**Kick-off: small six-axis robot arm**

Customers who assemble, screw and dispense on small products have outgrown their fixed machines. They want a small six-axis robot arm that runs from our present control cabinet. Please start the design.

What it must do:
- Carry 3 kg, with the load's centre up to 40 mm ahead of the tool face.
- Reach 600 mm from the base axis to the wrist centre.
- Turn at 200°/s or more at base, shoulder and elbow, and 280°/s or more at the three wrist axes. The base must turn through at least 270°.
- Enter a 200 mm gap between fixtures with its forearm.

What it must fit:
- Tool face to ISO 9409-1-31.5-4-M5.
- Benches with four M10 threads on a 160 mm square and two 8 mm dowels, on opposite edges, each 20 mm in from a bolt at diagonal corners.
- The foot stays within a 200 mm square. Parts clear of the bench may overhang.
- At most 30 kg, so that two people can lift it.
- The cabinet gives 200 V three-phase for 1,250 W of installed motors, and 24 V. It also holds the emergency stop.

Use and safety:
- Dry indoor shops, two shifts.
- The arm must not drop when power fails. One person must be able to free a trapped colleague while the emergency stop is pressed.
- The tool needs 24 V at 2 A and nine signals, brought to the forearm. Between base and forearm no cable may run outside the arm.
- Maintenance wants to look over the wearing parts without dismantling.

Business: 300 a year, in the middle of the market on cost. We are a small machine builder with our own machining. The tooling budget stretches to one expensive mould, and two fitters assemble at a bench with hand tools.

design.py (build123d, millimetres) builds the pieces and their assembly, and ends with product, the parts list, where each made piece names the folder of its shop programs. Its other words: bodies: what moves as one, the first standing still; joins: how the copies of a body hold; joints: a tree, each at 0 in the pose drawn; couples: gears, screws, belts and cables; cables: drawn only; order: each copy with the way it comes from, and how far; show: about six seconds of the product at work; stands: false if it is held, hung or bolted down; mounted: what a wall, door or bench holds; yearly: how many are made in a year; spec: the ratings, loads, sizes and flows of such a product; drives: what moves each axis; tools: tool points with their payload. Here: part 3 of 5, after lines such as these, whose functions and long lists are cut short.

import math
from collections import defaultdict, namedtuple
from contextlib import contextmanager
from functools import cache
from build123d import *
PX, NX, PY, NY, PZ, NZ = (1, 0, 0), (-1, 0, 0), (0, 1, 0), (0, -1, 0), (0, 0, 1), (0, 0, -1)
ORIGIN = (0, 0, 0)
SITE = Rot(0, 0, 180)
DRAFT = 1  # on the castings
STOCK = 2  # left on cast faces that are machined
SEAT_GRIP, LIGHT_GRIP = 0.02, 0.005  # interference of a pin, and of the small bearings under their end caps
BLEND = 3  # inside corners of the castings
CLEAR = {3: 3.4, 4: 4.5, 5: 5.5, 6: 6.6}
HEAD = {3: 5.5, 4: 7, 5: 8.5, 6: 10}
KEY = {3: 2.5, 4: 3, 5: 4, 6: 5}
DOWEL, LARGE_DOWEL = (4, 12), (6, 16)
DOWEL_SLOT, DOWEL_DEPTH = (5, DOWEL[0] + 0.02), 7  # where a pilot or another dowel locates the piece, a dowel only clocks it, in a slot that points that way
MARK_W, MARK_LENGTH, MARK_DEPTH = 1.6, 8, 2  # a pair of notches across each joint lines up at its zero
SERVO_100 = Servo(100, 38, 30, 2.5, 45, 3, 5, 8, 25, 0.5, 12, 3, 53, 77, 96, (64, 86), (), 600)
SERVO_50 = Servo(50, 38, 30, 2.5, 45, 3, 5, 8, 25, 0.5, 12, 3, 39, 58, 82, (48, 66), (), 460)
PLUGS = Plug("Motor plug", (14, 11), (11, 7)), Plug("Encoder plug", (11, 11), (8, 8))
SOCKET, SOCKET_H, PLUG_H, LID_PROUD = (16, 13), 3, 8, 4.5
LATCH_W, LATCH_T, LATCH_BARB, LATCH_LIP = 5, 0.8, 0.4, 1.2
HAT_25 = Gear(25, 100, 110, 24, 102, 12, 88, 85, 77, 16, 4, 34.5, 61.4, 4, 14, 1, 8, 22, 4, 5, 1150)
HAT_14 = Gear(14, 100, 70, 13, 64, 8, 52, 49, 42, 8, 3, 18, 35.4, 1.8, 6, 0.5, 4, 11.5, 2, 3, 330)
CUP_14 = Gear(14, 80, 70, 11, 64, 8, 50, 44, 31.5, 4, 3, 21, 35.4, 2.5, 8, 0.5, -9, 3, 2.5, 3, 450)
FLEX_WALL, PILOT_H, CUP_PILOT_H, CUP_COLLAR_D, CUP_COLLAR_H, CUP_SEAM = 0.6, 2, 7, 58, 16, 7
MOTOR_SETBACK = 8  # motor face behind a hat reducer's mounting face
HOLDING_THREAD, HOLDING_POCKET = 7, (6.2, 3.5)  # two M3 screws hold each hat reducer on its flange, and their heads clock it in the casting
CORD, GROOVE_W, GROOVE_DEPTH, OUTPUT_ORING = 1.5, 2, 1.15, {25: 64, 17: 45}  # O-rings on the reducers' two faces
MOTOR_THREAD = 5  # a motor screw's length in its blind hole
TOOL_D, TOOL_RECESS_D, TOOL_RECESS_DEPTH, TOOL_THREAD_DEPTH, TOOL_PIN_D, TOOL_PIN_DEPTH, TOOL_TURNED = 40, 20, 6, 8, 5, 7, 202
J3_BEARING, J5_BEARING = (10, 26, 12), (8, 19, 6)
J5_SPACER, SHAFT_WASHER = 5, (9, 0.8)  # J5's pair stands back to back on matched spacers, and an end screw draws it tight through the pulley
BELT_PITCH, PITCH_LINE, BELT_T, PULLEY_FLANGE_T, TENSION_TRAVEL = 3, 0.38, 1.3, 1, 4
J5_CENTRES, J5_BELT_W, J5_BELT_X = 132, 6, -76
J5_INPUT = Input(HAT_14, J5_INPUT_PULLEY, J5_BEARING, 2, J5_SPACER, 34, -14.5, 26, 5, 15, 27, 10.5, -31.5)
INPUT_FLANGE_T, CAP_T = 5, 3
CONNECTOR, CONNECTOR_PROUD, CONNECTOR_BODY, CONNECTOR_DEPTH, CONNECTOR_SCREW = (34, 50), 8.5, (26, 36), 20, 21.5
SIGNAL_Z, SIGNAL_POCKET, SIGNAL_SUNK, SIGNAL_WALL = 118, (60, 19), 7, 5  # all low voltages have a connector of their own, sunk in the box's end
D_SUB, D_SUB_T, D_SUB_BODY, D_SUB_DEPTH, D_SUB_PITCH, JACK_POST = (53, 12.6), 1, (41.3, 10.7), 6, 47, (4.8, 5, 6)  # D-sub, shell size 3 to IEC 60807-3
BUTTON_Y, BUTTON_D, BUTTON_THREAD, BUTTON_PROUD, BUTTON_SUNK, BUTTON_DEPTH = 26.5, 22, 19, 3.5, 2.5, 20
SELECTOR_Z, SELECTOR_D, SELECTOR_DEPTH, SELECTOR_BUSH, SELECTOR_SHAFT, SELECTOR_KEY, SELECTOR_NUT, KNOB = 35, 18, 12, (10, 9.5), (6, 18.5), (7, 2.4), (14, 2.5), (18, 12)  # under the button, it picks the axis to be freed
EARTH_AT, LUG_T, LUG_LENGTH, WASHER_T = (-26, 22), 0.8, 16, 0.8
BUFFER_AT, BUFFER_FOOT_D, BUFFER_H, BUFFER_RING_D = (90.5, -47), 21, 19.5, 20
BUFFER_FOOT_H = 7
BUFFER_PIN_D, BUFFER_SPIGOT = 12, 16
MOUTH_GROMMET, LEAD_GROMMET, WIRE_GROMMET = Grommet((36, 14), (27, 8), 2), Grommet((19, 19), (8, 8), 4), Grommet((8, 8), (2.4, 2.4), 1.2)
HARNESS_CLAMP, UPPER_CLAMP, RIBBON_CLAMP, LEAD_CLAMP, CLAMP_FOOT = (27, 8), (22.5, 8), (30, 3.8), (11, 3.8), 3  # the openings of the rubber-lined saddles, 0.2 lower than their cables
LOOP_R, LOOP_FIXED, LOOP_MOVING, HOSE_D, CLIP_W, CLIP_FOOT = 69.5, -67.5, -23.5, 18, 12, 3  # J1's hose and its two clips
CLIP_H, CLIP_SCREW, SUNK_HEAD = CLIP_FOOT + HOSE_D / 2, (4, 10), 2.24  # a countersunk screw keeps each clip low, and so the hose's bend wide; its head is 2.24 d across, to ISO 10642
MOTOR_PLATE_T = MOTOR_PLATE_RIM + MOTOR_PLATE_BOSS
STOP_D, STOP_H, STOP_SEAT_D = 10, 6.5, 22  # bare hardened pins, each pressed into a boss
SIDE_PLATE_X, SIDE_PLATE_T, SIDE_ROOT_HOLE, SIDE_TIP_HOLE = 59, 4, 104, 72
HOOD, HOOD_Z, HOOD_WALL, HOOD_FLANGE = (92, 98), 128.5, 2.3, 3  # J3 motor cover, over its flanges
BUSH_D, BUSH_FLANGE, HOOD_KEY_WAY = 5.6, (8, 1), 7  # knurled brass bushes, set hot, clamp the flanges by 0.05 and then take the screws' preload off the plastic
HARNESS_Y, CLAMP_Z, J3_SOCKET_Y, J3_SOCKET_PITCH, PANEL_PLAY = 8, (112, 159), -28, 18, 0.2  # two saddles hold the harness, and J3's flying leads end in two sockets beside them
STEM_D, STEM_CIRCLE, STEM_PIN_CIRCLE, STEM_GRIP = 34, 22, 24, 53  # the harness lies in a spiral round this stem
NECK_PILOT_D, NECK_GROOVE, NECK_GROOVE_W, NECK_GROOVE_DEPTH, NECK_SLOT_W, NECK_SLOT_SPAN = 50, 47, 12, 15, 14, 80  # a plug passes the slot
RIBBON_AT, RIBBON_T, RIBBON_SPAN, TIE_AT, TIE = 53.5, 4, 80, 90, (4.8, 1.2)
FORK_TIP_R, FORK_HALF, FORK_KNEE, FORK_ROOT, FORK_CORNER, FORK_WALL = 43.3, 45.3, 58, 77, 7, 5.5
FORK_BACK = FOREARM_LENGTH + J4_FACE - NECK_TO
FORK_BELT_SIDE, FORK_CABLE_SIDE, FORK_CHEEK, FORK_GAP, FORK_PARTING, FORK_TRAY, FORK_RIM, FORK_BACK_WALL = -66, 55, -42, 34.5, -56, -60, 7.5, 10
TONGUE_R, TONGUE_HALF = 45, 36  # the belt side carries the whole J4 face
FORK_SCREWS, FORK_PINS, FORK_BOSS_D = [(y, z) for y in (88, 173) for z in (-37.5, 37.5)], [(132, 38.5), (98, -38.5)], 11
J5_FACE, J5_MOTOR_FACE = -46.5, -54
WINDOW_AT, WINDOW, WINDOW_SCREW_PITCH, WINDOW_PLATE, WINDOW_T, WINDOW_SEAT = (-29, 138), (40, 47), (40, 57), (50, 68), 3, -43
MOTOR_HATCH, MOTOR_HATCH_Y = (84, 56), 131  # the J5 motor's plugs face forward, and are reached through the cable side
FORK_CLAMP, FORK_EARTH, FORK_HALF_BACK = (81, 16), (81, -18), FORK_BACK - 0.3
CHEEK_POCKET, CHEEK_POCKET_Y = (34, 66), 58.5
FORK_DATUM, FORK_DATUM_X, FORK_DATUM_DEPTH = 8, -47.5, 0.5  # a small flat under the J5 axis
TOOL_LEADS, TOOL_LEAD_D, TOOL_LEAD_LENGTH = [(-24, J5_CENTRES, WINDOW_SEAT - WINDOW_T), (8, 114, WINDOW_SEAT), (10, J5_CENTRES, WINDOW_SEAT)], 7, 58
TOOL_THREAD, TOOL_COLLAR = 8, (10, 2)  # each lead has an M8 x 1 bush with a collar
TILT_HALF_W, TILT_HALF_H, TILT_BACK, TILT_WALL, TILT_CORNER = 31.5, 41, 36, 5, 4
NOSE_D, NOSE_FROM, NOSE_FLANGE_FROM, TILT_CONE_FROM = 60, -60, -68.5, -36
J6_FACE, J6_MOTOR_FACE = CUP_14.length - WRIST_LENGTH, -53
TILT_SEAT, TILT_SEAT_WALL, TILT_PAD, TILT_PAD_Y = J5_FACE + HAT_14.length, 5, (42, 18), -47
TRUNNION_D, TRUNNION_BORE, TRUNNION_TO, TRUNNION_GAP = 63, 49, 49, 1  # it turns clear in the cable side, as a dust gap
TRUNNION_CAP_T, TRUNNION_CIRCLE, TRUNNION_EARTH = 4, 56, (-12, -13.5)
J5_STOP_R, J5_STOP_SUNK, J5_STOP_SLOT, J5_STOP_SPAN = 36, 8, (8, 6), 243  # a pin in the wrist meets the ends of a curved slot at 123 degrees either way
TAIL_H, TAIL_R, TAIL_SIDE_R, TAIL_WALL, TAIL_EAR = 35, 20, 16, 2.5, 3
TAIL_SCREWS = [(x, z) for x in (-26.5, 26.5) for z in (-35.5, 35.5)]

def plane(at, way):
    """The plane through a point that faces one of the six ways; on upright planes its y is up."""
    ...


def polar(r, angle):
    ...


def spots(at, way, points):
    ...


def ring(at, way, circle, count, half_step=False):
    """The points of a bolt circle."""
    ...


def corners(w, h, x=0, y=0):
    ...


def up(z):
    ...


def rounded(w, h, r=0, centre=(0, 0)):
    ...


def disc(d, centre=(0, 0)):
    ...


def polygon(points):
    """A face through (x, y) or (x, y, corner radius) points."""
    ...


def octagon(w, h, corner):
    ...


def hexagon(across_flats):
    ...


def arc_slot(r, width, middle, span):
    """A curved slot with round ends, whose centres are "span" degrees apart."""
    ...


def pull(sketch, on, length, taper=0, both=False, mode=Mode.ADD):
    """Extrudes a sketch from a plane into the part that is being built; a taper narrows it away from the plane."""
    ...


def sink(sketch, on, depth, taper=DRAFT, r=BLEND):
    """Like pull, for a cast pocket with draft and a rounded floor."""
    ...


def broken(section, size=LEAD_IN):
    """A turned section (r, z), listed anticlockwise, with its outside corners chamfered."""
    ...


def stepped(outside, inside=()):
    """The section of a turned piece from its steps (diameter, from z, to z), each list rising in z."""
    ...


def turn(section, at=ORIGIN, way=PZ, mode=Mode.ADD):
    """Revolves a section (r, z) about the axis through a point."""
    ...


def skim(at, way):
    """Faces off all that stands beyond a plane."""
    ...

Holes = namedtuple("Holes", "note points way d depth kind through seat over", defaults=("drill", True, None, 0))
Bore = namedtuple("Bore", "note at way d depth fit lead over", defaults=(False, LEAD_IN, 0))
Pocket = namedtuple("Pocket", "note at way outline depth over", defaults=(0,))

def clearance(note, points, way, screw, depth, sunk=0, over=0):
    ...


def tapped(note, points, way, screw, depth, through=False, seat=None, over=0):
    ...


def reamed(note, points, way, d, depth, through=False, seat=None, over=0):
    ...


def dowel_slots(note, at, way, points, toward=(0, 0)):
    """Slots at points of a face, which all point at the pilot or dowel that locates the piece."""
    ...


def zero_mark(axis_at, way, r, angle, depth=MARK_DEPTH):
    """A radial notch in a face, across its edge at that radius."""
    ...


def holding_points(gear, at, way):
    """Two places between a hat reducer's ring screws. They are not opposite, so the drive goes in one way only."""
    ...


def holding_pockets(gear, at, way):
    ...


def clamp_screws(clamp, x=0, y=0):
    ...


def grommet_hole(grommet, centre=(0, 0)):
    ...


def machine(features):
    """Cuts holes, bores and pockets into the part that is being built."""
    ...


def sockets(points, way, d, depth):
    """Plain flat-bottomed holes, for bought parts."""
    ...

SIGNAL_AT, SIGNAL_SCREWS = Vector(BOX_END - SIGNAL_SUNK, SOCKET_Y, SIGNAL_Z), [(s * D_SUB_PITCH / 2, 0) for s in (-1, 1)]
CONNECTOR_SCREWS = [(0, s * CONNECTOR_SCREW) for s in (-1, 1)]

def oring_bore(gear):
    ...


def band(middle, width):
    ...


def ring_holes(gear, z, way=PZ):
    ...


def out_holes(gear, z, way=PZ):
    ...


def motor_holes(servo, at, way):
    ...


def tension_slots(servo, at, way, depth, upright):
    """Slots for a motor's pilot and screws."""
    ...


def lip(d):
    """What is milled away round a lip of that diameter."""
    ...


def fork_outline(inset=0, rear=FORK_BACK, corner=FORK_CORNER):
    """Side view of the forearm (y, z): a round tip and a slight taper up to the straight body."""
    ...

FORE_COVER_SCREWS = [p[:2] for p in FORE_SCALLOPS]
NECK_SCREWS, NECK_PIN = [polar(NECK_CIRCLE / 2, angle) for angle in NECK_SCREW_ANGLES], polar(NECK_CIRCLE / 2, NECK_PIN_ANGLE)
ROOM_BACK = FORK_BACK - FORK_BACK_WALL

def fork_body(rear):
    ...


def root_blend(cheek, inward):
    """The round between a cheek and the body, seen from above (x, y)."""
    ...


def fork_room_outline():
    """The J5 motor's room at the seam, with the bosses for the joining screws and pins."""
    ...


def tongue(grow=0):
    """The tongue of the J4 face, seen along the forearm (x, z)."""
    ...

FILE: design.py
@cache
def fork_blank():
    """The belt side, parted through its motor wall; it draws without a core."""
    parting, rear = Plane.YZ.offset(FORK_PARTING), FORK_BACK + 3.8
    boss = -FORK_GAP + STOCK
    with BuildPart() as blank:
        pull(fork_outline(rear=rear), parting, boss - FORK_PARTING, DRAFT)
        turn([(FORK_TIP_R + 0.5, boss + 1), (FORK_TIP_R + 0.5, boss), (FORK_TIP_R + 2, FORK_CHEEK, 7), (250, FORK_CHEEK), (250, boss + 1)], way=PX, mode=Mode.SUBTRACT)
        pull(fork_body(rear), parting, STOCK - FORK_PARTING, DRAFT)
        pull(root_blend(FORK_CHEEK, 1), Plane.XY, FORK_HALF - FORK_CORNER, both=True)
        pull(fork_outline(rear=rear), parting, FORK_BELT_SIDE - FORK_PARTING, DRAFT)
        sink(fork_room_outline(), Plane.YZ.offset(STOCK), J5_MOTOR_FACE, r=2)
        sink(disc(HAT_14.od - 3), Plane.YZ.offset(boss), J5_FACE - INPUT_FLANGE_T + STOCK - boss, 3)
        with BuildPart():
            pull(tongue(), Plane.XZ.offset(1 - ROOM_BACK), -FORK_BACK_WALL - 4)
            pull(rounded(FORK_BACK_WALL + 2.6, 90, 0, (ROOM_BACK + FORK_BACK_WALL / 2 + 1.4, 0)), Plane.YZ, TONGUE_R + 1, DRAFT, mode=Mode.INTERSECT)
    return blank.part


def seam_face():
    with BuildSketch() as face:
        add(rounded(160, 140, 0, (FORK_BACK - 52, 0)))
        add(rounded(FORK_BACK_WALL + 4, 2 * TONGUE_HALF + 1.6, 0.5, (ROOM_BACK + FORK_BACK_WALL / 2 + 1.3, 0)), mode=Mode.SUBTRACT)
    return face.sketch


WINDOW_SCREWS = corners(*WINDOW_SCREW_PITCH)
WINDOW_CENTRE = Vector(*WINDOW_AT, WINDOW_SEAT)
FORK_WORK = [
    Pocket("seam", ORIGIN, PX, seam_face(), 0, STOCK + 0.5),
    Bore("boss face", (-FORK_GAP + STOCK, 0, 0), PX, 2 * FORK_TIP_R + 10, STOCK, lead=0, over=0.5),
    Bore("J5 reducer room", (-FORK_GAP, 0, 0), PX, HAT_14.od + 0.6, -FORK_GAP - J5_FACE + INPUT_FLANGE_T),
    Bore("J5 flange pilot", (J5_FACE - INPUT_FLANGE_T, 0, 0), PX, J5_INPUT.hub_d, J5_FACE - INPUT_FLANGE_T - FORK_TRAY, True),
    holding_pockets(HAT_14, (J5_FACE - INPUT_FLANGE_T, 0, 0), PX),
    zero_mark((-FORK_GAP, 0, 0), PX, FORK_TIP_R, -90, 3),
    Pocket("motor seat", (J5_MOTOR_FACE, J5_CENTRES, 0), PX, rounded(SERVO_100.frame + 6 + TENSION_TRAVEL, SERVO_100.frame + 6, 8.5), 0, STOCK + 0.5),
    tapped("joining screws", spots(ORIGIN, PX, FORK_SCREWS), PX, 5, 12.5),
    reamed("joining pins", spots(ORIGIN, PX, FORK_PINS), PX, 4 - SEAT_GRIP, 7),
    Pocket("belt tray", (FORK_BELT_SIDE, 0, 0), NX, mirror(fork_outline(FORK_RIM, corner=9), Plane.YZ), FORK_TRAY - FORK_BELT_SIDE),
    Pocket("cheek pocket", (FORK_TRAY, CHEEK_POCKET_Y, 0), NX, rounded(*CHEEK_POCKET, 9), FORK_CHEEK - FORK_WALL - FORK_TRAY),
    *tension_slots(SERVO_100, (FORK_TRAY, J5_CENTRES, 0), NX, J5_MOTOR_FACE - FORK_TRAY, False),
    clearance("J5 reducer screws", ring((FORK_TRAY, 0, 0), NX, HAT_14.ring_circle, HAT_14.ring_screws), NX, 3, J5_FACE - INPUT_FLANGE_T - FORK_TRAY),
    tapped("cover screws", spots((FORK_BELT_SIDE, 0, 0), PX, FORE_COVER_SCREWS), NX, 3, 7),
    Bore("sleeve pilot", (0, FORK_BACK, 0), PY, NECK_PILOT_D, FORK_BACK_WALL + 1.5, True),
    tapped("sleeve screws", spots((0, FORK_BACK, 0), NY, NECK_SCREWS), PY, 4, FORK_BACK_WALL + 1, True),
    reamed("sleeve pin", spots((0, FORK_BACK, 0), NY, [NECK_PIN]), PY, 4 - SEAT_GRIP, 6),
    Holes("driver holes for the stem screws", [p for p in ring((0, FORK_ROOT + 0.5, 0), NY, STEM_CIRCLE, 4, True) if p.X < 0], NY, 9.5, FORK_WALL + 1, over=1),
    Pocket("datum flat", (FORK_DATUM_X, 0, -FORK_TIP_R), NZ, rounded(FORK_DATUM, FORK_DATUM, 2.5), FORK_DATUM_DEPTH, 0.5),
    Pocket("window seat", WINDOW_CENTRE, NZ, rounded(WINDOW_PLATE[0] + 1, WINDOW_PLATE[1] + 1, 4.5), 0, 3),
    Pocket("window", WINDOW_CENTRE, NZ, rounded(*WINDOW, 5), 6.5),
    tapped("window screws", spots(WINDOW_CENTRE, NZ, WINDOW_SCREWS), NZ, 3, 6.5, True),
]


def make_fork():
    with BuildPart() as fork:
        add(fork_blank())
        skim((0, FORK_BACK, 0), PY)
        machine(FORK_WORK)
    return fork.part

@cache
def fork_half_blank():
    """The cable side, parted on its outer face; it draws without a core."""
    outer = FORK_CABLE_SIDE + STOCK
    parting, rear = Plane.YZ.offset(outer), FORK_HALF_BACK + STOCK + 0.5
    with BuildPart() as blank:
        pull(fork_outline(rear=rear), parting, FORK_GAP - outer, DRAFT)
        pull(fork_body(rear), parting, -STOCK - outer, DRAFT)
        pull(root_blend(FORK_GAP, -1), Plane.XY, FORK_HALF - FORK_CORNER, both=True)
        sink(fork_room_outline(), Plane.YZ.offset(-STOCK), FORK_CABLE_SIDE - FORK_WALL + STOCK, r=2)
        pull(tongue(2.5), Plane.XZ.offset(2.2 - ROOM_BACK), -FORK_BACK_WALL - 8, mode=Mode.SUBTRACT)
        pull(disc(TRUNNION_D - STOCK), Plane.YZ.offset(FORK_GAP), outer - FORK_GAP, 5, mode=Mode.SUBTRACT)
    return blank.part


FORK_SCREW_SEAT = FORK_CABLE_SIDE - 6
LOCATING_PIN, CLOCKING_PIN = ((-y, z) for y, z in FORK_PINS)  # as the cable side's seam sees them
FORK_HALF_WORK = [
    Bore("trunnion bore", (FORK_GAP, 0, 0), NX, TRUNNION_D + 2 * TRUNNION_GAP, FORK_CABLE_SIDE - FORK_GAP),
    Pocket("slot for the J5 stop", (FORK_GAP, 0, 0), NX, arc_slot(J5_STOP_R, J5_STOP_SLOT[0], 90, J5_STOP_SPAN), J5_STOP_SLOT[1]),
    reamed("locating pin", spots(ORIGIN, NX, [LOCATING_PIN]), NX, DOWEL[0], DOWEL_DEPTH),
    dowel_slots("slot for the clocking pin", ORIGIN, NX, [CLOCKING_PIN], LOCATING_PIN),
    clearance("joining screws", spots((FORK_CABLE_SIDE, 0, 0), PX, FORK_SCREWS), PX, 5, FORK_CABLE_SIDE, sunk=FORK_CABLE_SIDE - FORK_SCREW_SEAT),
    Pocket("motor hatch", (FORK_CABLE_SIDE, MOTOR_HATCH_Y, 0), PX, rounded(*MOTOR_HATCH, 9), FORK_WALL + 0.5),
    Pocket("cheek pocket", (FORK_CABLE_SIDE, CHEEK_POCKET_Y, 0), PX, rounded(*CHEEK_POCKET, 9), FORK_CABLE_SIDE - FORK_GAP - FORK_WALL),
    tapped("cover screws", spots((FORK_CABLE_SIDE, 0, 0), PX, FORE_COVER_SCREWS), PX, 3, 7),
    tapped("saddle screws", [Vector(FORK_CABLE_SIDE, y, z) for z, y in clamp_screws(LEAD_CLAMP, *FORK_CLAMP[::-1])], PX, 3, 6),
    tapped("earth screw", [Vector(FORK_CABLE_SIDE, *FORK_EARTH)], PX, 4, 6),
    tapped("tool leads", [Vector(p) for p in TOOL_LEADS[1:]], NZ, TOOL_THREAD, 6, True, (TOOL_COLLAR[0] + 3, 0), 2.5),
]


def make_fork_half():
    with BuildPart() as half:
        add(fork_half_blank())
        skim(ORIGIN, NX)
        skim((FORK_CABLE_SIDE, 0, 0), PX)
        skim((0, FORK_HALF_BACK, 0), PY)
        machine(FORK_HALF_WORK)
    return half.part


def make_window_plate():
    """Closes the window in the fork's underside, and carries one tool lead."""
    with BuildPart() as plate:
        with BuildSketch():
            RectangleRounded(*WINDOW_PLATE, 4.5)
            with Locations(*WINDOW_SCREWS):
                Circle(CLEAR[3] / 2, mode=Mode.SUBTRACT)
            with Locations((TOOL_LEADS[0][0] - WINDOW_AT[0], TOOL_LEADS[0][1] - WINDOW_AT[1])):
                Circle(TOOL_THREAD / 2 + 0.15, mode=Mode.SUBTRACT)
        extrude(amount=WINDOW_T)
    return plate.part


# ================================================================ Wrist; its origin is on J5
TILT_INNER = TILT_SEAT + TILT_SEAT_WALL
NOSE_FLOOR = J6_MOTOR_FACE - 10


@cache
def tilt_blank():
    """A box that runs out in a cone to the round nose, parted on x = 0."""
    w, h, rear = TILT_HALF_W, TILT_HALF_H, TILT_BACK + STOCK + 0.5
    nose, flange, front = NOSE_D / 2, CUP_14.od / 2, J6_FACE - STOCK - 0.5
    with BuildPart() as blank:
        pull(polygon([(0, h + 0.3), (-w, h - 0.3, TILT_CORNER), (-w, 0.3 - h, TILT_CORNER), (0, -h - 0.3), (w, 0.3 - h, TILT_CORNER), (w, h - 0.3, TILT_CORNER)]), plane((0, rear + 2, 0), NY), rear + 2 - NOSE_FROM)
        turn([(0, NOSE_FROM), (nose, NOSE_FROM), (nose + 24, TILT_CONE_FROM), (nose + 24, rear + 2), (0, rear + 2)], way=PY, mode=Mode.INTERSECT)
        turn([(0, front - 2), (flange, front - 2), (flange, NOSE_FLANGE_FROM - 0.3), (nose, NOSE_FLANGE_FROM + 0.3, 2), (nose, NOSE_FROM), (0, NOSE_FROM)], way=PY)
        pull(rounded(rear - front, 100, 0, ((rear + front) / 2, 0)), Plane.YZ, 40, DRAFT, True, Mode.INTERSECT)
        pull(disc(TRUNNION_D + 4.8), Plane.YZ.offset(w - 1), TRUNNION_TO + STOCK - w + 1, DRAFT)
        with BuildPart():  # the oval pad under the cone
            pull(rounded(TILT_PAD[0], TILT_PAD[1] + 0.2, TILT_PAD[1], (0, TILT_PAD_Y)), Plane.XY.offset(-20), 20 - h)
            fillet(edges().group_by(Axis.Z)[0], BLEND)
            pull(rounded(TILT_PAD[1], 2 * h - 0.4, 0, (TILT_PAD_Y, 0)), Plane.YZ, w, DRAFT, True, Mode.INTERSECT)
    return blank.part


@cache
def tilt_room():
    """Inside."""
    floor, bore = J6_MOTOR_FACE + STOCK, TRUNNION_BORE / 2 - STOCK
    with BuildPart() as room:
        pull(octagon(2 * (TILT_HALF_W - TILT_WALL), 2 * (TILT_HALF_H - TILT_WALL), 8), plane((0, floor, 0), PY), TILT_BACK + 30 - floor)
        turn([(0, floor), (31, floor), (51, floor + 20), (51, 80), (0, 80)], way=PY, mode=Mode.INTERSECT)
        pull(disc(TRUNNION_BORE + 12), Plane.YZ.offset(TILT_INNER + STOCK), -10, mode=Mode.SUBTRACT)
        turn([(0, 0), (bore, 0), (bore, TRUNNION_TO + STOCK), (bore - 1.5, TRUNNION_TO + 20), (0, TRUNNION_TO + 20)], way=PX)
        pull(disc(SERVO_50.spigot - 2 * STOCK), plane((0, floor + 1, 0), NY), 20)
        pull(disc(CUP_14.pilot - 2 * STOCK), plane((0, NOSE_FLOOR - STOCK, 0), NY), 35)
    return room.part


TILT_WORK = [
    Bore("J5 output pilot", (-TILT_HALF_W, 0, 0), NX, HAT_14.out_d, TILT_SEAT + TILT_HALF_W, True),
    clearance("J5 output screws", ring((TILT_SEAT, 0, 0), NX, HAT_14.out_circle, HAT_14.out_screws, True), NX, 3, TILT_SEAT_WALL),
    zero_mark((-TILT_HALF_W, 0, 0), NX, TILT_HALF_H, -90, TILT_CORNER),
    Pocket("trunnion", (TRUNNION_TO, 0, 0), PX, lip(TRUNNION_D), TRUNNION_TO - TILT_HALF_W),
    reamed("stop pin", [Vector(TILT_HALF_W, 0, J5_STOP_R)], PX, LARGE_DOWEL[0] - SEAT_GRIP, J5_STOP_SUNK),
    tapped("cap screws", ring((TRUNNION_TO, 0, 0), PX, TRUNNION_CIRCLE, 2), PX, 3, 7.5),
    Bore("trunnion bore", (TRUNNION_TO, 0, 0), PX, TRUNNION_BORE, TRUNNION_TO - TILT_HALF_W + TILT_WALL + 1),
    Bore("seat of the J5 output screws", (TILT_INNER + STOCK, 0, 0), PX, TRUNNION_BORE - 0.4, STOCK, lead=0, over=0.5),
    Pocket("motor seat", (0, J6_MOTOR_FACE, 0), PY, rounded(SERVO_50.frame + 4, SERVO_50.frame + 4, 8.5), 0, STOCK + 0.5),
    tapped("cover screws", spots((0, TILT_BACK, 0), PY, TAIL_SCREWS), PY, 3, 8),
    Bore("J6 reducer pilot", (0, J6_FACE, 0), NY, CUP_14.pilot, NOSE_FLOOR - J6_FACE, True),
    Bore("seal seat and motor pilot", (0, NOSE_FLOOR, 0), NY, SERVO_50.spigot, J6_MOTOR_FACE - NOSE_FLOOR, True),
    tapped("J6 reducer screws", ring((0, J6_FACE, 0), NY, CUP_14.ring_circle, CUP_14.ring_screws), NY, 3, NOSE_FLANGE_FROM - J6_FACE, True),
    tapped("motor screws", motor_holes(SERVO_50, (0, NOSE_FLOOR, 0), NY), NY, 3, J6_MOTOR_FACE - NOSE_FLOOR, True),
]


def make_tilt_housing():
    with BuildPart() as housing:
        add(tilt_blank())
        add(tilt_room(), mode=Mode.SUBTRACT)
        for at, way in (((0, TILT_BACK, 0), PY), ((0, J6_FACE, 0), NY), ((TRUNNION_TO, 0, 0), PX)):
            skim(at, way)
        machine(TILT_WORK)
    return housing.part


TRUNNION_CAP_WORK = [clearance("cap screws", ring(up(TRUNNION_CAP_T), PZ, TRUNNION_CIRCLE, 2), PZ, 3, TRUNNION_CAP_T),
                     tapped("earth screw", [Vector(*TRUNNION_EARTH, TRUNNION_CAP_T)], PZ, 4, TRUNNION_CAP_T, True)]


def make_trunnion_cap():
    """Holds the J6 leads on the J5 axis, and comes off to reach their plugs."""
    with BuildPart() as cap:
        with BuildSketch():
            Circle(TRUNNION_D / 2)
            add(grommet_hole(LEAD_GROMMET), mode=Mode.SUBTRACT)
        extrude(amount=TRUNNION_CAP_T)
        machine(TRUNNION_CAP_WORK)
    return cap.part


def tail_body(inset):
    w, h, top = TILT_HALF_W - inset, TILT_HALF_H - 0.3 - inset, TAIL_H - inset
    with BuildPart() as body:
        pull(polygon([(-h, 0), (h, 0), (h, top, TAIL_R - inset), (-h, top, TAIL_R - inset)]), Plane.YZ, w + 1, both=True)
        pull(polygon([(-w, 0), (w, 0), (w, top + 0.2, TAIL_SIDE_R - inset), (-w, top + 0.2, TAIL_SIDE_R - inset)]), Plane.XZ, h + 1, both=True, mode=Mode.INTERSECT)
        for x, y in TAIL_SCREWS:
            relief = rounded(20 + 2 * inset, 20 + 2 * inset, 4.5 + inset, (x + math.copysign(5.5, x), y + math.copysign(5.5, y)))
            pull(relief, Plane.XY, TAIL_H + 1, mode=Mode.SUBTRACT)
    return body.part


def make_j6_motor_cover():
    with BuildPart() as cover:
        extrude(rounded(2 * TILT_HALF_W, 2 * TILT_HALF_H - 0.6, TILT_CORNER), amount=TAIL_EAR)
        add(tail_body(0))
        add(tail_body(TAIL_WALL), mode=Mode.SUBTRACT)
        sockets(spots(up(TAIL_EAR), PZ, TAIL_SCREWS), PZ, CLEAR[3], TAIL_EAR)
    return cover.part


# ================================================================ Bought parts
def make_screw(d, length):
    """ISO 4762 socket cap screw."""
    r, head, tip = d / 2, HEAD[d] / 2, 0.12 * d
    with BuildPart() as screw:
        turn([(0, -length), (r - tip, -length), (r, tip - length), (r, 0), (head, 0), (head, 0.9 * d), (0.9 * head, d), (0, d)])
        pull(hexagon(KEY[d]), Plane.XY.offset(d), -0.55 * d, mode=Mode.SUBTRACT)
    return screw.part


def make_countersunk_screw(d, length):
    """ISO 10642; z = 0 is the top of its head."""
    r, head, tip = d / 2, SUNK_HEAD * d / 2, 0.12 * d
    with BuildPart() as screw:
        turn([(0, -length), (r - tip, -length), (r, tip - length), (r, r - head), (head, 0), (0, 0)])
        pull(hexagon(KEY[d - 1]), Plane.XY, -0.4 * d, mode=Mode.SUBTRACT)
    return screw.part


def make_set_screw(d, length):
    """ISO 4026."""
    with BuildPart() as screw:
        turn([(0, -length), (0.38 * d, -length), (d / 2, 0.12 * d - length), (d / 2, 0), (0, 0)])
        pull(hexagon(d / 2), Plane.XY, -d / 2, mode=Mode.SUBTRACT)
    return screw.part


COVER_WASHER, COVER_SCREW_LENGTH = (7, 0.5), 7.5


def make_cover_screw():
    """M3 x 8 with a captive washer, whose underside is z = 0."""
    with BuildPart() as screw:
        add(Pos(up(COVER_WASHER[1])) * make_screw(3, COVER_SCREW_LENGTH + COVER_WASHER[1]))
        extrude(disc(COVER_WASHER[0]), amount=COVER_WASHER[1])
    return screw.part


def make_lock_nut():
    """ISO 4035 M8 x 1."""
    with BuildPart() as nut:
        extrude(hexagon(13), amount=4)
        sockets([up(4)], PZ, TOOL_THREAD, 4)
    return nut.part


def plain_ring(bore, outside, width):
    with BuildPart() as hoop:
        extrude(band((outside + bore) / 2, (outside - bore) / 2), amount=width)
    return hoop.part


def make_shaft_washer():
    return plain_ring(3.2, *SHAFT_WASHER)


def make_bearing_spacer(outer):
    bore, outside, _ = J5_BEARING
    return plain_ring(outside - 4, outside - 0.05, J5_SPACER) if outer else plain_ring(bore + 0.05, J5_INPUT.collar_d, J5_SPACER)


def make_bush(bore):
    """A little shorter than the motor cover's flange is thick, so that the flange is clamped before metal bears on metal; z = 0 is under its collar."""
    with BuildPart() as bush:
        turn(stepped([(BUSH_D, -HOOD_FLANGE, 0), (BUSH_FLANGE[0], 0, BUSH_FLANGE[1])], [(bore, -HOOD_FLANGE, BUSH_FLANGE[1])]))
    return bush.part


def make_earth_lug():
    with BuildPart() as lug:
        extrude(disc(8) + rounded(LUG_LENGTH, 4, 0, (LUG_LENGTH / 2, 0)), amount=LUG_T)
        pull(disc(4, (0, 2)), Plane.YZ.offset(LUG_LENGTH - 7), 7)
        sockets([up(LUG_T)], PZ, 4.3, LUG_T)
    return lug.part


def make_lock_washer():
    with BuildPart() as washer:
        with BuildSketch():
            Circle(4)
            Circle(2.15, mode=Mode.SUBTRACT)
            with PolarLocations(4, 11):
                Rectangle(1.6, 0.6, mode=Mode.SUBTRACT)
        extrude(amount=WASHER_T)
    return washer.part


def make_dowel(d, length):
    with BuildPart() as dowel:
        turn(broken([(0, 0), (d / 2, 0), (d / 2, length), (0, length)], min(d / 10, 0.6)))
    return dowel.part


def make_spacer(flats, height, stud):
    with BuildPart() as spacer:
        extrude(hexagon(flats), amount=height)
        pull(disc(3), Plane.XY, -stud)
        sockets([up(height)], PZ, 3, 0.7 * height)
    return spacer.part


def make_stop_pin(sunk):
    return make_dowel(STOP_D, sunk + STOP_H)


def make_buffer_ring():
    with BuildPart() as buffer:
        turn(stepped([(BUFFER_RING_D, 0, BUFFER_H - BUFFER_FOOT_H - 0.5)], [(BUFFER_PIN_D - 0.4, 0, BUFFER_H - BUFFER_FOOT_H - 0.5)]))
    return buffer.part


def make_oring(bore):
    with BuildPart() as oring:
        Torus((bore + CORD) / 2, CORD / 2)
    return oring.part


def make_shaft_seal(bore, outside, width):
    """As sold: its lip is under the shaft's size, and its rim over the bore's."""
    r, rim = bore / 2 - 0.2, outside / 2 + 0.1
    with BuildPart() as seal:
        turn([(r + 0.5, 0), (rim - 0.4, 0), (rim, 0.4), (rim, width), (rim - 1.2, width), (rim - 1.2, 1.2), (r + 1.8, 1.2), (r + 1.8, width - 1), (r + 0.6, width - 1), (r, width - 2), (r + 0.5, 1.5)])
    return seal.part


def make_bearing_ring(size, outer):
    """The row of balls is drawn as a bead on the inner ring."""
    bore, outside, width = size
    split, bead = (bore + 0.32 * (outside - bore)) / 2, min(0.14 * (outside - bore), 0.3 * width)
    r = split + 0.05 * outer
    track = [(r, width / 2 - bead), (r + bead, width / 2), (r, width / 2 + bead)]
    with BuildPart() as race:
        turn(broken([(r, 0), (outside / 2, 0), (outside / 2, width), (r, width), *track[::-1]] if outer else [(bore / 2, 0), (r, 0), *track, (r, width), (bore / 2, width)], 0.3))
    return race.part


def socket_at(servo, behind, above=0):
    return Vector(0, servo.frame / 2 + SOCKET_H + above, -behind)


def plug_nose(plug, play=0):
    """One corner is cut off, so that a plug goes in one way only."""
    w, h = (size / 2 - play for size in plug.nose)
    return polygon([(-w, -h), (w, -h), (w, h - 2), (w - 2, h), (-w, h)])


def plug_socket(plug, seat):
    """It stands under the plane on which its plug sits, and has a lip for the plug's latch."""
    pull(rounded(*SOCKET, 2), seat, -SOCKET_H - 1)
    pull(plug_nose(plug), seat, -SOCKET_H, mode=Mode.SUBTRACT)
    pull(rounded(LATCH_W + 1, 2 * LATCH_BARB + 0.4, 0, (0, -SOCKET[1] / 2)), seat.offset(-LATCH_LIP), LATCH_LIP - SOCKET_H, mode=Mode.SUBTRACT)


def motor_section(servo, start, end):
    """A length of the square motor body, with a groove along each corner for its screws, and the sockets and terminal lids that stand on it."""
    reach = servo.circle / math.sqrt(8) - HEAD[servo.screw] / 2 - 0.8
    with BuildSketch() as body:
        Rectangle(servo.frame, servo.frame)
        for x, y in corners(2 * reach + 20, 2 * reach + 20):
            add(rounded(20, 20, HEAD[servo.screw] / 2 + 0.8, (x, y)), mode=Mode.SUBTRACT)
        chamfer([v for v in body.vertices() if max(abs(v.X), abs(v.Y)) > servo.frame / 2 - 0.01], 1)
    pull(body.sketch, Plane.XY.offset(-end), end - start)
    for plug, behind in zip(PLUGS, servo.sockets):
        if start < behind < end and servo.lids:  # the outlet of a flying lead
            pull(rounded(*PLUGS[1].body, 1), plane(socket_at(servo, behind, -SOCKET_H), PY), LID_PROUD)
        elif start < behind < end:
            plug_socket(plug, plane(socket_at(servo, behind), PY))
    for width, front, rear in (lid for lid in servo.lids if start <= lid[1] < end):
        seat = plane(socket_at(servo, (front + rear) / 2, -SOCKET_H - 0.5), PY)
        pull(rounded(width, rear - front - 0.4, 1.5), seat, LID_PROUD + 0.5, 10)
        for s in (-1, 1):
            pull(disc(6, (s * (width / 2 - 3), 0)), seat.offset(2.5), 5, mode=Mode.SUBTRACT)
            pull(disc(4.5, (s * (width / 2 - 3), 0)), seat.offset(2.5), 2)


def rotor_steps(servo):
    """Encoder disc, brake disc, magnets and shaft as (diameter, from z, to z)."""
    brake, encoder, rear = -servo.brake, -servo.encoder, -servo.length
    return [(0.45 * servo.frame, rear + 8, rear + 9), (6, rear + 9, encoder + 5), (0.62 * servo.frame, encoder + 5, encoder + 8), (servo.shaft, encoder + 8, brake + 7),
            (0.48 * servo.frame, brake + 7, -servo.flange - 6), (servo.shaft, -servo.flange - 6, servo.reach)]


def rotor_room(servo):
    steps = [(d + (0.08 if d <= servo.shaft else 1), low + (0.1 if d <= servo.shaft else -0.1), high + (-0.1 if d <= servo.shaft else 0.1)) for d, low, high in rotor_steps(servo)]
    turn([(0, steps[0][1])] + [(d / 2, z) for d, low, high in steps for z in (low, high)] + [(0, steps[-1][2])], mode=Mode.SUBTRACT)


def make_stator(servo):
    with BuildPart() as stator:
        pull(rounded(servo.frame, servo.frame) & disc(servo.circle + HEAD[servo.screw] + 1), Plane.XY, -servo.flange)
        motor_section(servo, servo.flange, servo.brake)
        turn(stepped([(servo.spigot - 0.02, 0, servo.spigot_h)]))
        sockets(motor_holes(servo, ORIGIN, PZ), PZ, CLEAR[servo.screw], servo.flange)
        rotor_room(servo)
    return stator.part


def make_brake(servo):
    with BuildPart() as brake:
        motor_section(servo, servo.brake, servo.encoder)
        rotor_room(servo)
    return brake.part


def make_encoder(servo):
    with BuildPart() as encoder:
        motor_section(servo, servo.encoder, servo.length)
        rotor_room(servo)
    return encoder.part


def make_rotor(servo):
    steps = rotor_steps(servo)
    with BuildPart() as rotor:
        turn([(0, steps[0][1])] + [(d / 2, z) for d, low, high in steps for z in (low, high)][:-1] + [(servo.shaft / 2, servo.reach - 0.4), (servo.shaft / 2 - 0.4, servo.reach), (0, servo.reach)])
        pull(rounded(20, 2 * servo.flat_length), plane((0, servo.shaft / 2, servo.reach), PY), -servo.flat, mode=Mode.SUBTRACT)
        sockets([up(servo.reach)], PZ, servo.end_screw, 10)
    return rotor.part


def make_plug(kind):
    """A spring arm on its side latches under the socket's lip; z = 0 is the socket's top."""
    side, inner, hook = -kind.body[1] / 2, -SOCKET[1] / 2 - 0.2, -LATCH_LIP - 0.05
    outer, tip, end = inner - LATCH_T, LATCH_BARB - SOCKET[1] / 2, 0.2 - SOCKET_H
    with BuildPart() as plug:
        extrude(rounded(*kind.body, 1), amount=PLUG_H)
        pull(plug_nose(kind, 0.05), Plane.XY, end)
        latch = [(side, PLUG_H), (outer, PLUG_H), (outer, end), (inner, end), (tip, hook - 0.3), (tip, hook), (inner, hook), (inner, PLUG_H - 1.2), (side, PLUG_H - 1.2)]
        pull(polygon(latch), Plane.YZ, LATCH_W / 2, both=True)
    return plug.part


PANEL_SOCKET_BACK, PANEL_SOCKET_TOP = 6, SIDE_PLATE_T + SOCKET_H


def make_panel_socket(kind):
    """It ends a flying lead, and snaps into the side plate from within by a spring arm on each side; z = 0 is the plate's inner face."""
    side, barb, hook = SOCKET[0] / 2, (SOCKET[0] + PANEL_PLAY) / 2 + LATCH_BARB, SIDE_PLATE_T + 0.05
    with BuildPart() as socket:
        pull(rounded(*SOCKET, 2), Plane.XY.offset(-PANEL_SOCKET_BACK), PANEL_SOCKET_BACK + SIDE_PLATE_T)
        plug_socket(kind, Plane.XY.offset(PANEL_SOCKET_TOP))
        pull(rounded(SOCKET[0] - 4, SOCKET[1] + 3, 0.5), Plane.XY, -1.5)
        for s in (-1, 1):
            pull(rounded(4 * LATCH_T, LATCH_W + 1, 0, (s * side, 0)), Plane.XY.offset(PANEL_SOCKET_TOP), 2 - PANEL_SOCKET_BACK - PANEL_SOCKET_TOP, mode=Mode.SUBTRACT)
            arm = [(side - LATCH_T, 2 - PANEL_SOCKET_BACK), (side, 2 - PANEL_SOCKET_BACK), (side, hook), (barb, hook), (barb, hook + 0.3), (side - 0.2, hook + 2), (side - LATCH_T, hook + 2)]
            pull(polygon([(s * x, z) for x, z in arm]), Plane.XZ, LATCH_W / 2, both=True)
    return socket.part


def roller_track(gear, grow):
    """Half of the square track of the crossed rollers: its bottom, tip and top as (r, z); the tip points inward if grow < 0."""
    r, z, size = gear.out_d / 2 + 0.15, gear.ring_h * 0.58, gear.roller + (grow < 0) * 0.05
    side = math.copysign(0.15, grow)
    return [(r + side, z - size + 0.15), (r + math.copysign(size, grow), z), (r + side, z + size - 0.15)]


def make_crossed_rollers(gear):
    """The rollers of the output bearing, drawn as one ring."""
    r, z = gear.out_d / 2 + 0.15, gear.ring_h * 0.58
    with BuildPart() as rollers:
        turn([(r - gear.roller, z), (r, z - gear.roller), (r + gear.roller, z), (r, z + gear.roller)])
    return rollers.part


def make_flexspline(gear):
    """The thin hat with its flange, and the output bearing's outer ring."""
    r, flex, gap, web = gear.od / 2, gear.flex_d / 2, gear.out_d / 2 + 0.3, PILOT_H + 0.5
    with BuildPart() as hat:
        turn(broken([(gear.pilot / 2, 0), (r, 0), (r, gear.ring_h), (gap, gear.ring_h), *roller_track(gear, 1)[::-1], (gap, web + FLEX_WALL), (flex, web + FLEX_WALL), (flex, gear.length - 1),
                     (flex - FLEX_WALL, gear.length - 1), (flex - FLEX_WALL, web), (gear.pilot / 2, web)]))
        sockets(ring_holes(gear, gear.ring_h), PZ, gear.screw if gear is HAT_14 else CLEAR[gear.screw], gear.ring_h)
        sockets(holding_points(gear, ORIGIN, PZ), NZ, 3, HOLDING_THREAD)
    return hat.part


def tooth_width(gear):
    return round(0.4 * gear.size)


def make_circular_spline(gear):
    """The rigid toothed ring, and the output bearing's inner ring."""
    r, flex, foot, teeth_from = gear.out_d / 2, gear.flex_d / 2, PILOT_H + 1.6, gear.length - tooth_width(gear)
    with BuildPart() as spline:
        turn(broken([(flex + 1.2, foot), (r, foot), *roller_track(gear, -1), (r, gear.length), (flex + 0.1, gear.length), (flex + 0.1, teeth_from), (flex + 1.2, teeth_from)]))
        sockets(out_holes(gear, gear.length), PZ, gear.screw, out_thread(gear))
    return spline.part


def out_thread(gear):
    return 6 if gear is HAT_14 else 9


def make_wave_generator(gear):
    """The cam with its thin bearing, on a hub with a D bore; the oval is drawn round."""
    high = 0 if gear is CUP_14 else gear.length - 1.5
    low, r, hub, seat = high - 0.85 * tooth_width(gear), gear.flex_d / 2 - FLEX_WALL - 0.05, gear.bore / 2 + 3, gear.shaft_end + gear.web
    well = [(hub + 1, high), (hub + 1, seat)] if high > seat else [(hub, high), (hub, seat)]
    with BuildPart() as cam:
        turn([(0, gear.hub_from), (hub, gear.hub_from), (hub, low - 1), (hub + 3, low), (r, low), (r, high), *well, (0, seat)])
        with BuildPart(mode=Mode.SUBTRACT):
            turn([(0, gear.hub_from), (gear.bore / 2 + 0.4, gear.hub_from), (gear.bore / 2, gear.hub_from + 0.4), (gear.bore / 2, gear.shaft_end), (0, gear.shaft_end)])
            pull(rounded(20, 2 * (gear.shaft_end - gear.hub_from - 2)), plane((0, gear.bore / 2, gear.shaft_end), PY), 0.02 - gear.flat, mode=Mode.SUBTRACT)
        sockets([up(seat)], PZ, CLEAR[gear.end_screw], gear.web)
    return cam.part


def make_j6_circular_spline():
    """The rigid toothed ring, and the output bearing's outer ring."""
    g = CUP_14
    teeth, gap, pilot = g.flex_d / 2 + 0.1, g.out_d / 2 + 0.3, g.pilot / 2 - 0.01
    seam = [(g.od / 2, CUP_SEAM - 0.4), (g.od / 2 - 0.5, CUP_SEAM), (g.od / 2, CUP_SEAM + 0.4)]
    with BuildPart() as spline:
        turn(broken([(teeth, -CUP_PILOT_H), (pilot, -CUP_PILOT_H), (pilot, 0), (g.od / 2, 0), *seam, (g.od / 2, g.ring_h), (CUP_COLLAR_D / 2, g.ring_h), (CUP_COLLAR_D / 2, CUP_COLLAR_H), (gap, CUP_COLLAR_H),
                     *roller_track(g, 1)[::-1], (gap, 0.5), (teeth, 0.5)]))
        sockets(ring_holes(g, g.ring_h), PZ, CLEAR[g.screw], g.ring_h)
        sockets([p for k, p in enumerate(ring(up(g.ring_h), PZ, g.ring_circle, 12)) if k % 3], PZ, 2.5, 4)
        machine([zero_mark(up(CUP_COLLAR_H), PZ, g.out_d / 2 + 1, TOOL_TURNED, 0.5)])
    return spline.part


CUP_FLOOR, TOOL_CAP_T = 9.5, 1
TOOL_FLOOR = CUP_14.length - TOOL_RECESS_DEPTH - TOOL_CAP_T
TOOL_SCREWS = ring(up(CUP_14.length), PZ, CUP_14.out_circle, 4, True)


def make_tool_flange():
    """The flexspline cup and the output bearing's inner ring, whose face is the ISO 9409-1-31.5-4-M5 tool face."""
    g = CUP_14
    flex, r, recess = g.flex_d / 2, g.out_d / 2, TOOL_RECESS_D / 2
    with BuildPart() as flange:
        turn(broken([(flex - FLEX_WALL, 0.5 - CUP_PILOT_H), (flex, 0.5 - CUP_PILOT_H), (flex, CUP_FLOOR - 0.5), (flex + 1, CUP_FLOOR - 0.5), (flex + 1, 1.5), (r, 1.5), *roller_track(g, -1), (r, CUP_COLLAR_H + 0.4),
                     (TOOL_D / 2, CUP_COLLAR_H + 0.4), (TOOL_D / 2, g.length), (recess, g.length), (recess, TOOL_FLOOR), (4, TOOL_FLOOR), (4, CUP_FLOOR), (flex - FLEX_WALL, CUP_FLOOR)], 0.4))
        sockets(TOOL_SCREWS, PZ, 5, TOOL_THREAD_DEPTH)
        sockets([(g.out_circle / 2, 0, g.length)], PZ, TOOL_PIN_D, TOOL_PIN_DEPTH)
        machine([zero_mark(up(CUP_COLLAR_H + 0.4), PZ, (TOOL_D + MARK_LENGTH) / 2 + 0.2, 0, 0.5)])
    return flange.part


def make_sealing_cap():
    with BuildPart() as cap:
        turn(broken([(0, -3), (3.9, -3), (3.9, -2.4), (4.1, -1.8), (4.1, 0), (TOOL_RECESS_D / 2, 0), (TOOL_RECESS_D / 2, TOOL_CAP_T), (0, TOOL_CAP_T)], 0.4))
    return cap.part


def tip_radius(pulley):
    return pulley.teeth * BELT_PITCH / math.tau - PITCH_LINE


def make_pulley(p):
    """z = 0 is the middle of the belt; the hub points to -z."""
    r, half = tip_radius(p), p.width / 2
    face = half + PULLEY_FLANGE_T
    with BuildPart() as pulley:
        with BuildSketch(Plane.XY.offset(-half)):
            Circle(r)
            with PolarLocations(r - 0.3, p.teeth, 90):
                Circle(0.9, mode=Mode.SUBTRACT)
        extrude(amount=p.width)
        for z in (-face, half):
            pull(disc(p.flange_d), Plane.XY.offset(z), PULLEY_FLANGE_T)
        pull(disc(p.hub_d), Plane.XY.offset(-face), -p.hub)
        if p.nose:
            pull(disc(p.nose_d), Plane.XY.offset(-face - p.hub), -p.nose)
        sockets([up(face)], PZ, p.bore, 2 * face + p.hub + p.nose)
        if p.recess:
            sockets([up(face)], PZ, SHAFT_WASHER[0] + 1, p.recess)
        sockets([(0, r + 1, p.screw_at)], PY, p.screw, r + 1)
    return pulley.part


def make_belt(pulley, centres, width):
    """It runs along x from the input pulley; its teeth are left out."""
    d = 2 * tip_radius(pulley)
    with BuildPart() as belt:
        with BuildSketch(), Locations((centres / 2, 0)):
            SlotCenterToCenter(centres, d + 2 * BELT_T)
            SlotCenterToCenter(centres, d, mode=Mode.SUBTRACT)
        extrude(amount=width / 2, both=True)
    return belt.part


def make_connector():
    """The panel connector for the motors' phases alone. Its pins stand 3.8 and more apart, and the two long ones at its ends are earth, and make first."""
    floor = CONNECTOR_PROUD - 6
    with BuildPart() as connector:
        extrude(octagon(*CONNECTOR, 4.5), amount=CONNECTOR_PROUD)
        pull(rounded(*CONNECTOR_BODY, 4), Plane.XY, -CONNECTOR_DEPTH)
        pull(polygon([(-13, -17), (13, -17), (13, 14), (10, 17), (-13, 17)]), Plane.XY.offset(CONNECTOR_PROUD), -6, mode=Mode.SUBTRACT)
        for k, pin in enumerate(GridLocations(6, 5.4, 4, 6).local_locations):
            pull(disc(1.6, tuple(pin.position)[:2]), Plane.XY.offset(floor), 5.8 if k in (5, 18) else 4)
        sockets(spots(up(CONNECTOR_PROUD), PZ, CONNECTOR_SCREWS), PZ, CLEAR[3], CONNECTOR_PROUD)
        sockets(spots(up(CONNECTOR_PROUD), PZ, CONNECTOR_SCREWS), PZ, 6, 3.5)
    return connector.part


def make_signal_connector():
    """A high-density D-sub with 44 pins; z = 0 is the back of its flange."""
    def shell(grow):
        return polygon([(x * (19.9 + grow - 0.75 * (1 - y)), y * (4.2 + grow), 2.6 + grow) for x, y in ((-1, -1), (1, -1), (1, 1), (-1, 1))])
    with BuildPart() as connector:
        extrude(rounded(*D_SUB, 1), amount=D_SUB_T)
        pull(rounded(*D_SUB_BODY, 3.4), Plane.XY, -D_SUB_DEPTH)
        pull(shell(0.4) - shell(0), Plane.XY, SIGNAL_SUNK - 0.2)
        for row, count, shift in ((2, 15, -0.6), (0, 15, 0.6), (-2, 14, 0.6)):
            with Locations((shift, row, D_SUB_T)), GridLocations(2.3, 1, count, 1):
                Cylinder(0.4, 4.8, align=(Align.CENTER, Align.CENTER, Align.MIN))
        sockets(spots(up(D_SUB_T), PZ, SIGNAL_SCREWS), PZ, 3.1, D_SUB_T)
    return connector.part


def make_button():
    """Its face lies sunk in the bezel, safe from knocks."""
    r, bezel, face = BUTTON_THREAD / 2, BUTTON_D / 2, BUTTON_PROUD - BUTTON_SUNK
    with BuildPart() as button:
        turn([(0, -BUTTON_DEPTH), (7, -BUTTON_DEPTH), (7, -14), (r, -14), (r, 0), (bezel, 0), (bezel, BUTTON_PROUD - 1), (bezel - 1, BUTTON_PROUD), (7.5, BUTTON_PROUD), (7.5, 0), (7, 0), (7, face), (0, face)])
    return button.part


def make_axis_selector():
    """A rotary switch; z = 0 is its seat behind the wall, and a key beside the bush keeps it from turning."""
    body, bush, shaft = SELECTOR_D / 2, SELECTOR_BUSH[0] / 2, SELECTOR_SHAFT[0] / 2
    with BuildPart() as switch:
        turn([(0, -SELECTOR_DEPTH), (body, -SELECTOR_DEPTH), (body, 0), (bush, 0), (bush, SELECTOR_BUSH[1]), (shaft, SELECTOR_BUSH[1]), (shaft, SELECTOR_SHAFT[1]), (0, SELECTOR_SHAFT[1])])
        pull(disc(SELECTOR_KEY[1], (0, -SELECTOR_KEY[0])), Plane.XY, 3)
    return switch.part


def make_selector_nut():
    with BuildPart() as nut:
        extrude(hexagon(SELECTOR_NUT[0]), amount=SELECTOR_NUT[1])
        sockets([up(SELECTOR_NUT[1])], PZ, SELECTOR_BUSH[0], SELECTOR_NUT[1])
    return nut.part


def make_selector_knob():
    """A groove in its face points to the axis."""
    with BuildPart() as knob:
        turn(stepped([(KNOB[0], 0, KNOB[1])]))
        pull(rounded(1.6, 8, 0, (0, 6)), Plane.XY.offset(KNOB[1]), -0.6, mode=Mode.SUBTRACT)
        sockets([ORIGIN], NZ, SELECTOR_SHAFT[0] - SEAT_GRIP, 9)
    return knob.part


def make_grommet(kind, wall):
    """It closes round its cables. Its slit is left out."""
    w, h = kind.hole
    with BuildPart() as grommet:
        extrude(rounded(w + 4, h + 4, h), amount=2)
        pull(rounded(w + 0.4, h + 0.4, h), Plane.XY, -wall)
        pull(rounded(w + 2.4, h + 2.4, h), Plane.XY.offset(-wall), -1.5, 35)
        pull(rounded(*kind.gap, kind.gap_r), Plane.XY, wall + 3, both=True, mode=Mode.SUBTRACT)
    return grommet.part

def make_clamp(opening):
    """A saddle with rounded edges, whose rubber lining presses its cables against the face that it stands on. Saddle and lining are drawn as one."""
    (w, h), holes = opening, clamp_screws(opening)
    with BuildPart() as clamp:
        pull(rounded(2 * holes[1][0] + 6, 9, 2), Plane.XY, CLAMP_FOOT)
        pull(rounded(w + 4, 2 * h + 4, 3.5), Plane.XZ, 4.5, both=True)
        pull(rounded(w, 2 * h, 1.5), Plane.XZ, 5, both=True, mode=Mode.SUBTRACT)
        skim(ORIGIN, NZ)
        chamfer([e for e in clamp.edges() if abs(e.center().Y) > 4.4 and abs(e.center().X) <= w / 2 + 0.01 and 0.01 < e.center().Z <= h + 0.01], 0.8)
        sockets(spots(up(CLAMP_FOOT), PZ, holes), PZ, CLEAR[3], CLAMP_FOOT)
    return clamp.part


def make_hose_clip():
    """The hose, which runs along y, snaps in over the one screw, whose head lies just under its seat."""
    hole, head = CLEAR[CLIP_SCREW[0]] / 2, SUNK_HEAD * CLIP_SCREW[0] / 2
    with BuildPart() as clip:
        pull(disc(HOSE_D + 3.5, (0, CLIP_H)), Plane.XZ, CLIP_W / 2, both=True)
        pull(rounded(14, CLIP_W), Plane.XY, CLIP_H)
        pull(disc(HOSE_D - 0.4, (0, CLIP_H)) + rounded(0.7 * HOSE_D, HOSE_D, 0, (0, CLIP_H + HOSE_D / 2)), Plane.XZ, CLIP_W, both=True, mode=Mode.SUBTRACT)
        turn([(0, 0), (hole, 0), (hole, CLIP_FOOT + hole - head), (head, CLIP_FOOT), (head, CLIP_H), (0, CLIP_H)], mode=Mode.SUBTRACT)
    return clip.part


def make_cable_tie():
    """Drawn tight round the J4 stem and the cables that lie along it; its head is left out."""
    r = STEM_D / 2 + 0.5
    with BuildSketch() as held:
        Circle(r)
        add(arc_slot(r + RIBBON_T / 2 - 0.5, RIBBON_T, 0, RIBBON_SPAN))
        add(polygon([(0, 0), *[polar(reach, s * angle) for s, reach, angle in ((-1, r, RIBBON_SPAN / 2 + 33), (-1, r + RIBBON_T - 0.5, RIBBON_SPAN / 2 + 3), (1, r + RIBBON_T - 0.5, RIBBON_SPAN / 2 + 3), (1, r, RIBBON_SPAN / 2 + 33))]]))
    with BuildPart() as tie:
        extrude(offset(held.sketch, TIE[1], mode=Mode.PRIVATE) - held.sketch, amount=TIE[0])
    return tie.part


TOOL_BUSH = 8


def make_tool_lead():
    """A sleeved lead with a latching plug, on a threaded bush; z = 0 is the face of its collar."""
    end, nose, body = TOOL_LEAD_LENGTH, 9, 15
    neck, sleeve = end - nose - body, TOOL_LEAD_D / 2
    with BuildPart() as lead:
        turn([(0, -neck), (2, -neck), (2, 2 - neck), (4.2, 2 - neck), (4.2, 8 - neck), (sleeve, 8 - neck), (sleeve, 0), (TOOL_THREAD / 2, 0), (TOOL_THREAD / 2, TOOL_BUSH - 0.6), (TOOL_THREAD / 2 - 0.6, TOOL_BUSH), (0, TOOL_BUSH)])
        pull(hexagon(TOOL_COLLAR[0]), Plane.XY, -TOOL_COLLAR[1])
        pull(rounded(11, 11, 1), Plane.XY.offset(-neck), -body)
        for x, y in corners(4.2, 4.2):
            pull(rounded(3.7, 3.7, 0.6, (x, y)), Plane.XY.offset(-neck - body), -nose)
        pull(polygon([(5, -neck - 6), (8, -neck - 6), (8, 2 - end), (6, 2 - end), (6.6, 6 - end), (6.6, -neck - 9), (5, -neck - 9)]), Plane.XZ, 2, both=True)
    return lead.part


# ================================================================ Where each copy goes, in the order of assembly
# Screws that clamp only metal are set with medium thread locker, which also seals the few threads that open into grease: the air release, holding and stem screws and J6's motor screws.
# No locker comes near a plastic, which it would crack: there the screws go in dry, with a nylon patch, and the covers' at 0.25 N m on captive washers.
# J5's output face and J6's seat have no room for an O-ring, and are laid in liquid sealant. Locker, sealant, grease and the marks J1 to J6 printed round the selector's knob are left undrawn
places, bodies, joins, order = defaultdict(list), defaultdict(list), [], []
bench = [order]


def sited(vector, digits=3):
    """A point or a direction of the layout, as the robot stands."""
    return [round(v, digits) + 0 for v in (SITE * Pos(vector)).position]


def copy(piece, body, place):
    places[piece].append(SITE * (place.location if isinstance(place, Plane) else place))
    bodies[body].append(f"{piece}-{len(places[piece])}")
    return bodies[body][-1]


def put(names, way=None, travel=0):
    bench[-1].append({"put": names, **({"from": sited(way), "travel": travel} if way else {})})
    return names


def fit(piece, body, place, way=None, travel=0, pressed_into=None):
    name = put([copy(piece, body, place)], way, travel)[0]
    if pressed_into:
        joins.append([name, pressed_into, "press"])
    return name


def screws(d, length, body, points, way, travel=0):
    """Screws whose heads bear at the points, driven from that way."""
    return put([copy(f"Screw M{d}x{length}", body, plane(p, way)) for p in points], way, travel or length + 2)


@contextmanager
def aside(name, way, travel):
    """A group that is built on the bench, and then put in as one."""
    bench.append([])
    yield
    steps = bench.pop()
    bench[-1].append({"group": name, "steps": steps})
    put([f"@{name}"], way, travel)


def on(frame, points):
    return [frame.from_local_coords(p) for p in points]


def axis_of(frame, sign=1):
    return tuple(round(sign * v) for v in frame.z_dir)


def seats(holes, frame=Plane.XY):
    """Where the screw heads bear in clearance holes."""
    return on(frame, [p - Vector(holes.way) * (holes.seat[1] if holes.seat else 0) for p in holes.points])


def work(features, note):
    return next(f for f in features if f.note == note)


def moved(points, by):
    return [p + by for p in points]


motors, plugs, reducers = {}, defaultdict(list), {}


def fit_plug(joint, kind, body, seat, host):
    joins.append([fit(kind.name, body, seat, axis_of(seat), SOCKET_H + 1), host, "snap"])
    plugs[joint].append(seat)


def fit_motor(joint, servo, body, face, way=None, travel=0):
    """The four parts of a servo motor, and then its two plugs, unless it has flying leads."""
    parts = [copy(f"{part} {servo.watts} W", f"{joint} rotor" if part == "Rotor" else body, face) for part in ("Stator", "Rotor", "Brake", "Encoder")]
    motors[joint] = put(parts, way, travel)
    if not servo.lids:
        for kind, behind, host in zip(PLUGS, servo.sockets, parts[2:]):
            fit_plug(joint, kind, body, Plane(face.location * plane(socket_at(servo, behind), PY).location), host)


def motor_screws(servo, length, body, face):
    screws(servo.screw, length, body, on(face, motor_holes(servo, up(-servo.flange), PZ)), axis_of(face, -1))


def fit_reducer(joint, gear, fixed, output, driven, frame, flange_t, turned=0):
    """An O-ring, the four parts of a hat reducer, the two screws that hold it on its flange, and the one that holds its wave generator on the shaft."""
    way, size = axis_of(frame), gear.size
    fit(f"O-ring {oring_bore(gear)}", fixed, frame.offset(CORD / 2 - GROOVE_DEPTH), way, 40)
    reducers[joint] = put([copy(f"Flexspline {size}", fixed, frame), copy(f"Crossed rollers {size}", fixed, frame), copy(f"Circular spline {size}", output, frame),
                           copy(f"Wave generator {size}", driven, frame.location * Rot(0, 0, turned))], way, 40)
    screws(3, 2 * math.ceil((flange_t + 4.5) / 2), fixed, on(frame, holding_points(gear, up(-flange_t), PZ)), axis_of(frame, -1))
    screws(gear.end_screw, 12 if gear is HAT_25 else 8, driven, on(frame, [up(gear.shaft_end + gear.web)]), way, 25)


def direct_drive(joint, flange, seal, servo, gear, fixed, output, frame, turned):
    """A motor in line with its reducer."""
    plate = fit(flange, fixed, frame)
    fit(f"Shaft seal {seal[0]}", fixed, frame.offset(PILOT_H - seal[2]), axis_of(frame), 10, plate)
    face = Plane(frame.offset(-MOTOR_SETBACK).location * Rot(0, 0, turned))
    fit_motor(joint, servo, fixed, face, axis_of(frame, -1), 45)
    motor_screws(servo, servo.flange + MOTOR_THREAD, fixed, face)
    fit_reducer(joint, gear, fixed, output, f"{joint} rotor", frame, MOTOR_PLATE_T if gear is HAT_25 else MOTOR_SETBACK, turned)


def fit_pins(name, body, points, way, host):
    """Pins whose inner ends lie at the points, pressed in from that way."""
    joins.extend([pin, host, "press"] for pin in put([copy(name, body, plane(p, way)) for p in points], way, 20))


def fit_stop_pins(name, sunk, body, axis_at, points, way, host):
    joins.extend([pin, host, "press"] for pin in put([copy(name, body, plane(axis_at + p - Vector(way) * sunk, way)) for p in points], way, sunk + 8))


def belt_input(joint, stage, fixed, output, frame):
    """A reducer on the flange that carries its input shaft."""
    way, rear, turning = axis_of(frame), axis_of(frame, -1), f"{joint} input"
    flange = fit(f"{joint} bearing flange", fixed, frame)
    rings = []
    for k in reversed(range(stage.rows)):
        seat = frame.offset(stage.hub_from + k * (stage.bearing[2] + stage.spacer))
        inner, outer = put([copy(f"{joint} bearing inner ring", turning, seat), copy(f"{joint} bearing outer ring", fixed, seat)], rear, 25)
        joins.append([outer, flange, "press"])
        rings.append(inner)
        if k:
            put([copy(f"{joint} {side} spacer", body, seat.offset(-stage.spacer)) for side, body in (("inner", turning), ("outer", fixed))], rear, 20)
    fit(f"{joint} end cap", fixed, frame.offset(stage.hub_from - CAP_T), rear, 10)
    screws(3, 8, fixed, on(frame, ring(up(stage.hub_from - CAP_T), NZ, stage.cap_circle, 4)), rear)
    shaft = fit(f"{joint} input shaft", turning, frame, way, 50)
    joins.extend([shaft, inner, "press"] for inner in rings)
    fit_reducer(joint, stage.gear, fixed, output, turning, frame, INPUT_FLANGE_T)


def fit_pulley(name, p, body, frame, hub_x):
    """On a shaft whose flat faces the frame's y."""
    seat = Plane((hub_x, frame.origin.Y, frame.origin.Z), x_dir=frame.y_dir.cross(Vector(NX)), z_dir=NX)
    pulley = fit(name, body, seat, NX, 35)
    if p.recess:
        floor = seat.offset(p.width / 2 + PULLEY_FLANGE_T - p.recess)
        fit("Shaft washer", body, floor, NX, 10)
        screws(3, 8, body, [floor.offset(SHAFT_WASHER[1]).origin], NX)
    way = tuple(round(v) for v in frame.y_dir)
    fit(f"Set screw M{p.screw}", body, plane(seat.from_local_coords((0, p.bore / 2 - p.flat + p.screw_length, p.screw_at)), way), way, 20)
    return pulley


def output_oring(gear, body, frame):
    """In its groove in the flange that lies on a reducer's output face."""
    fit(f"O-ring {OUTPUT_ORING[gear.size]}", body, frame.offset(GROOVE_DEPTH - CORD / 2), axis_of(frame, -1), 15)
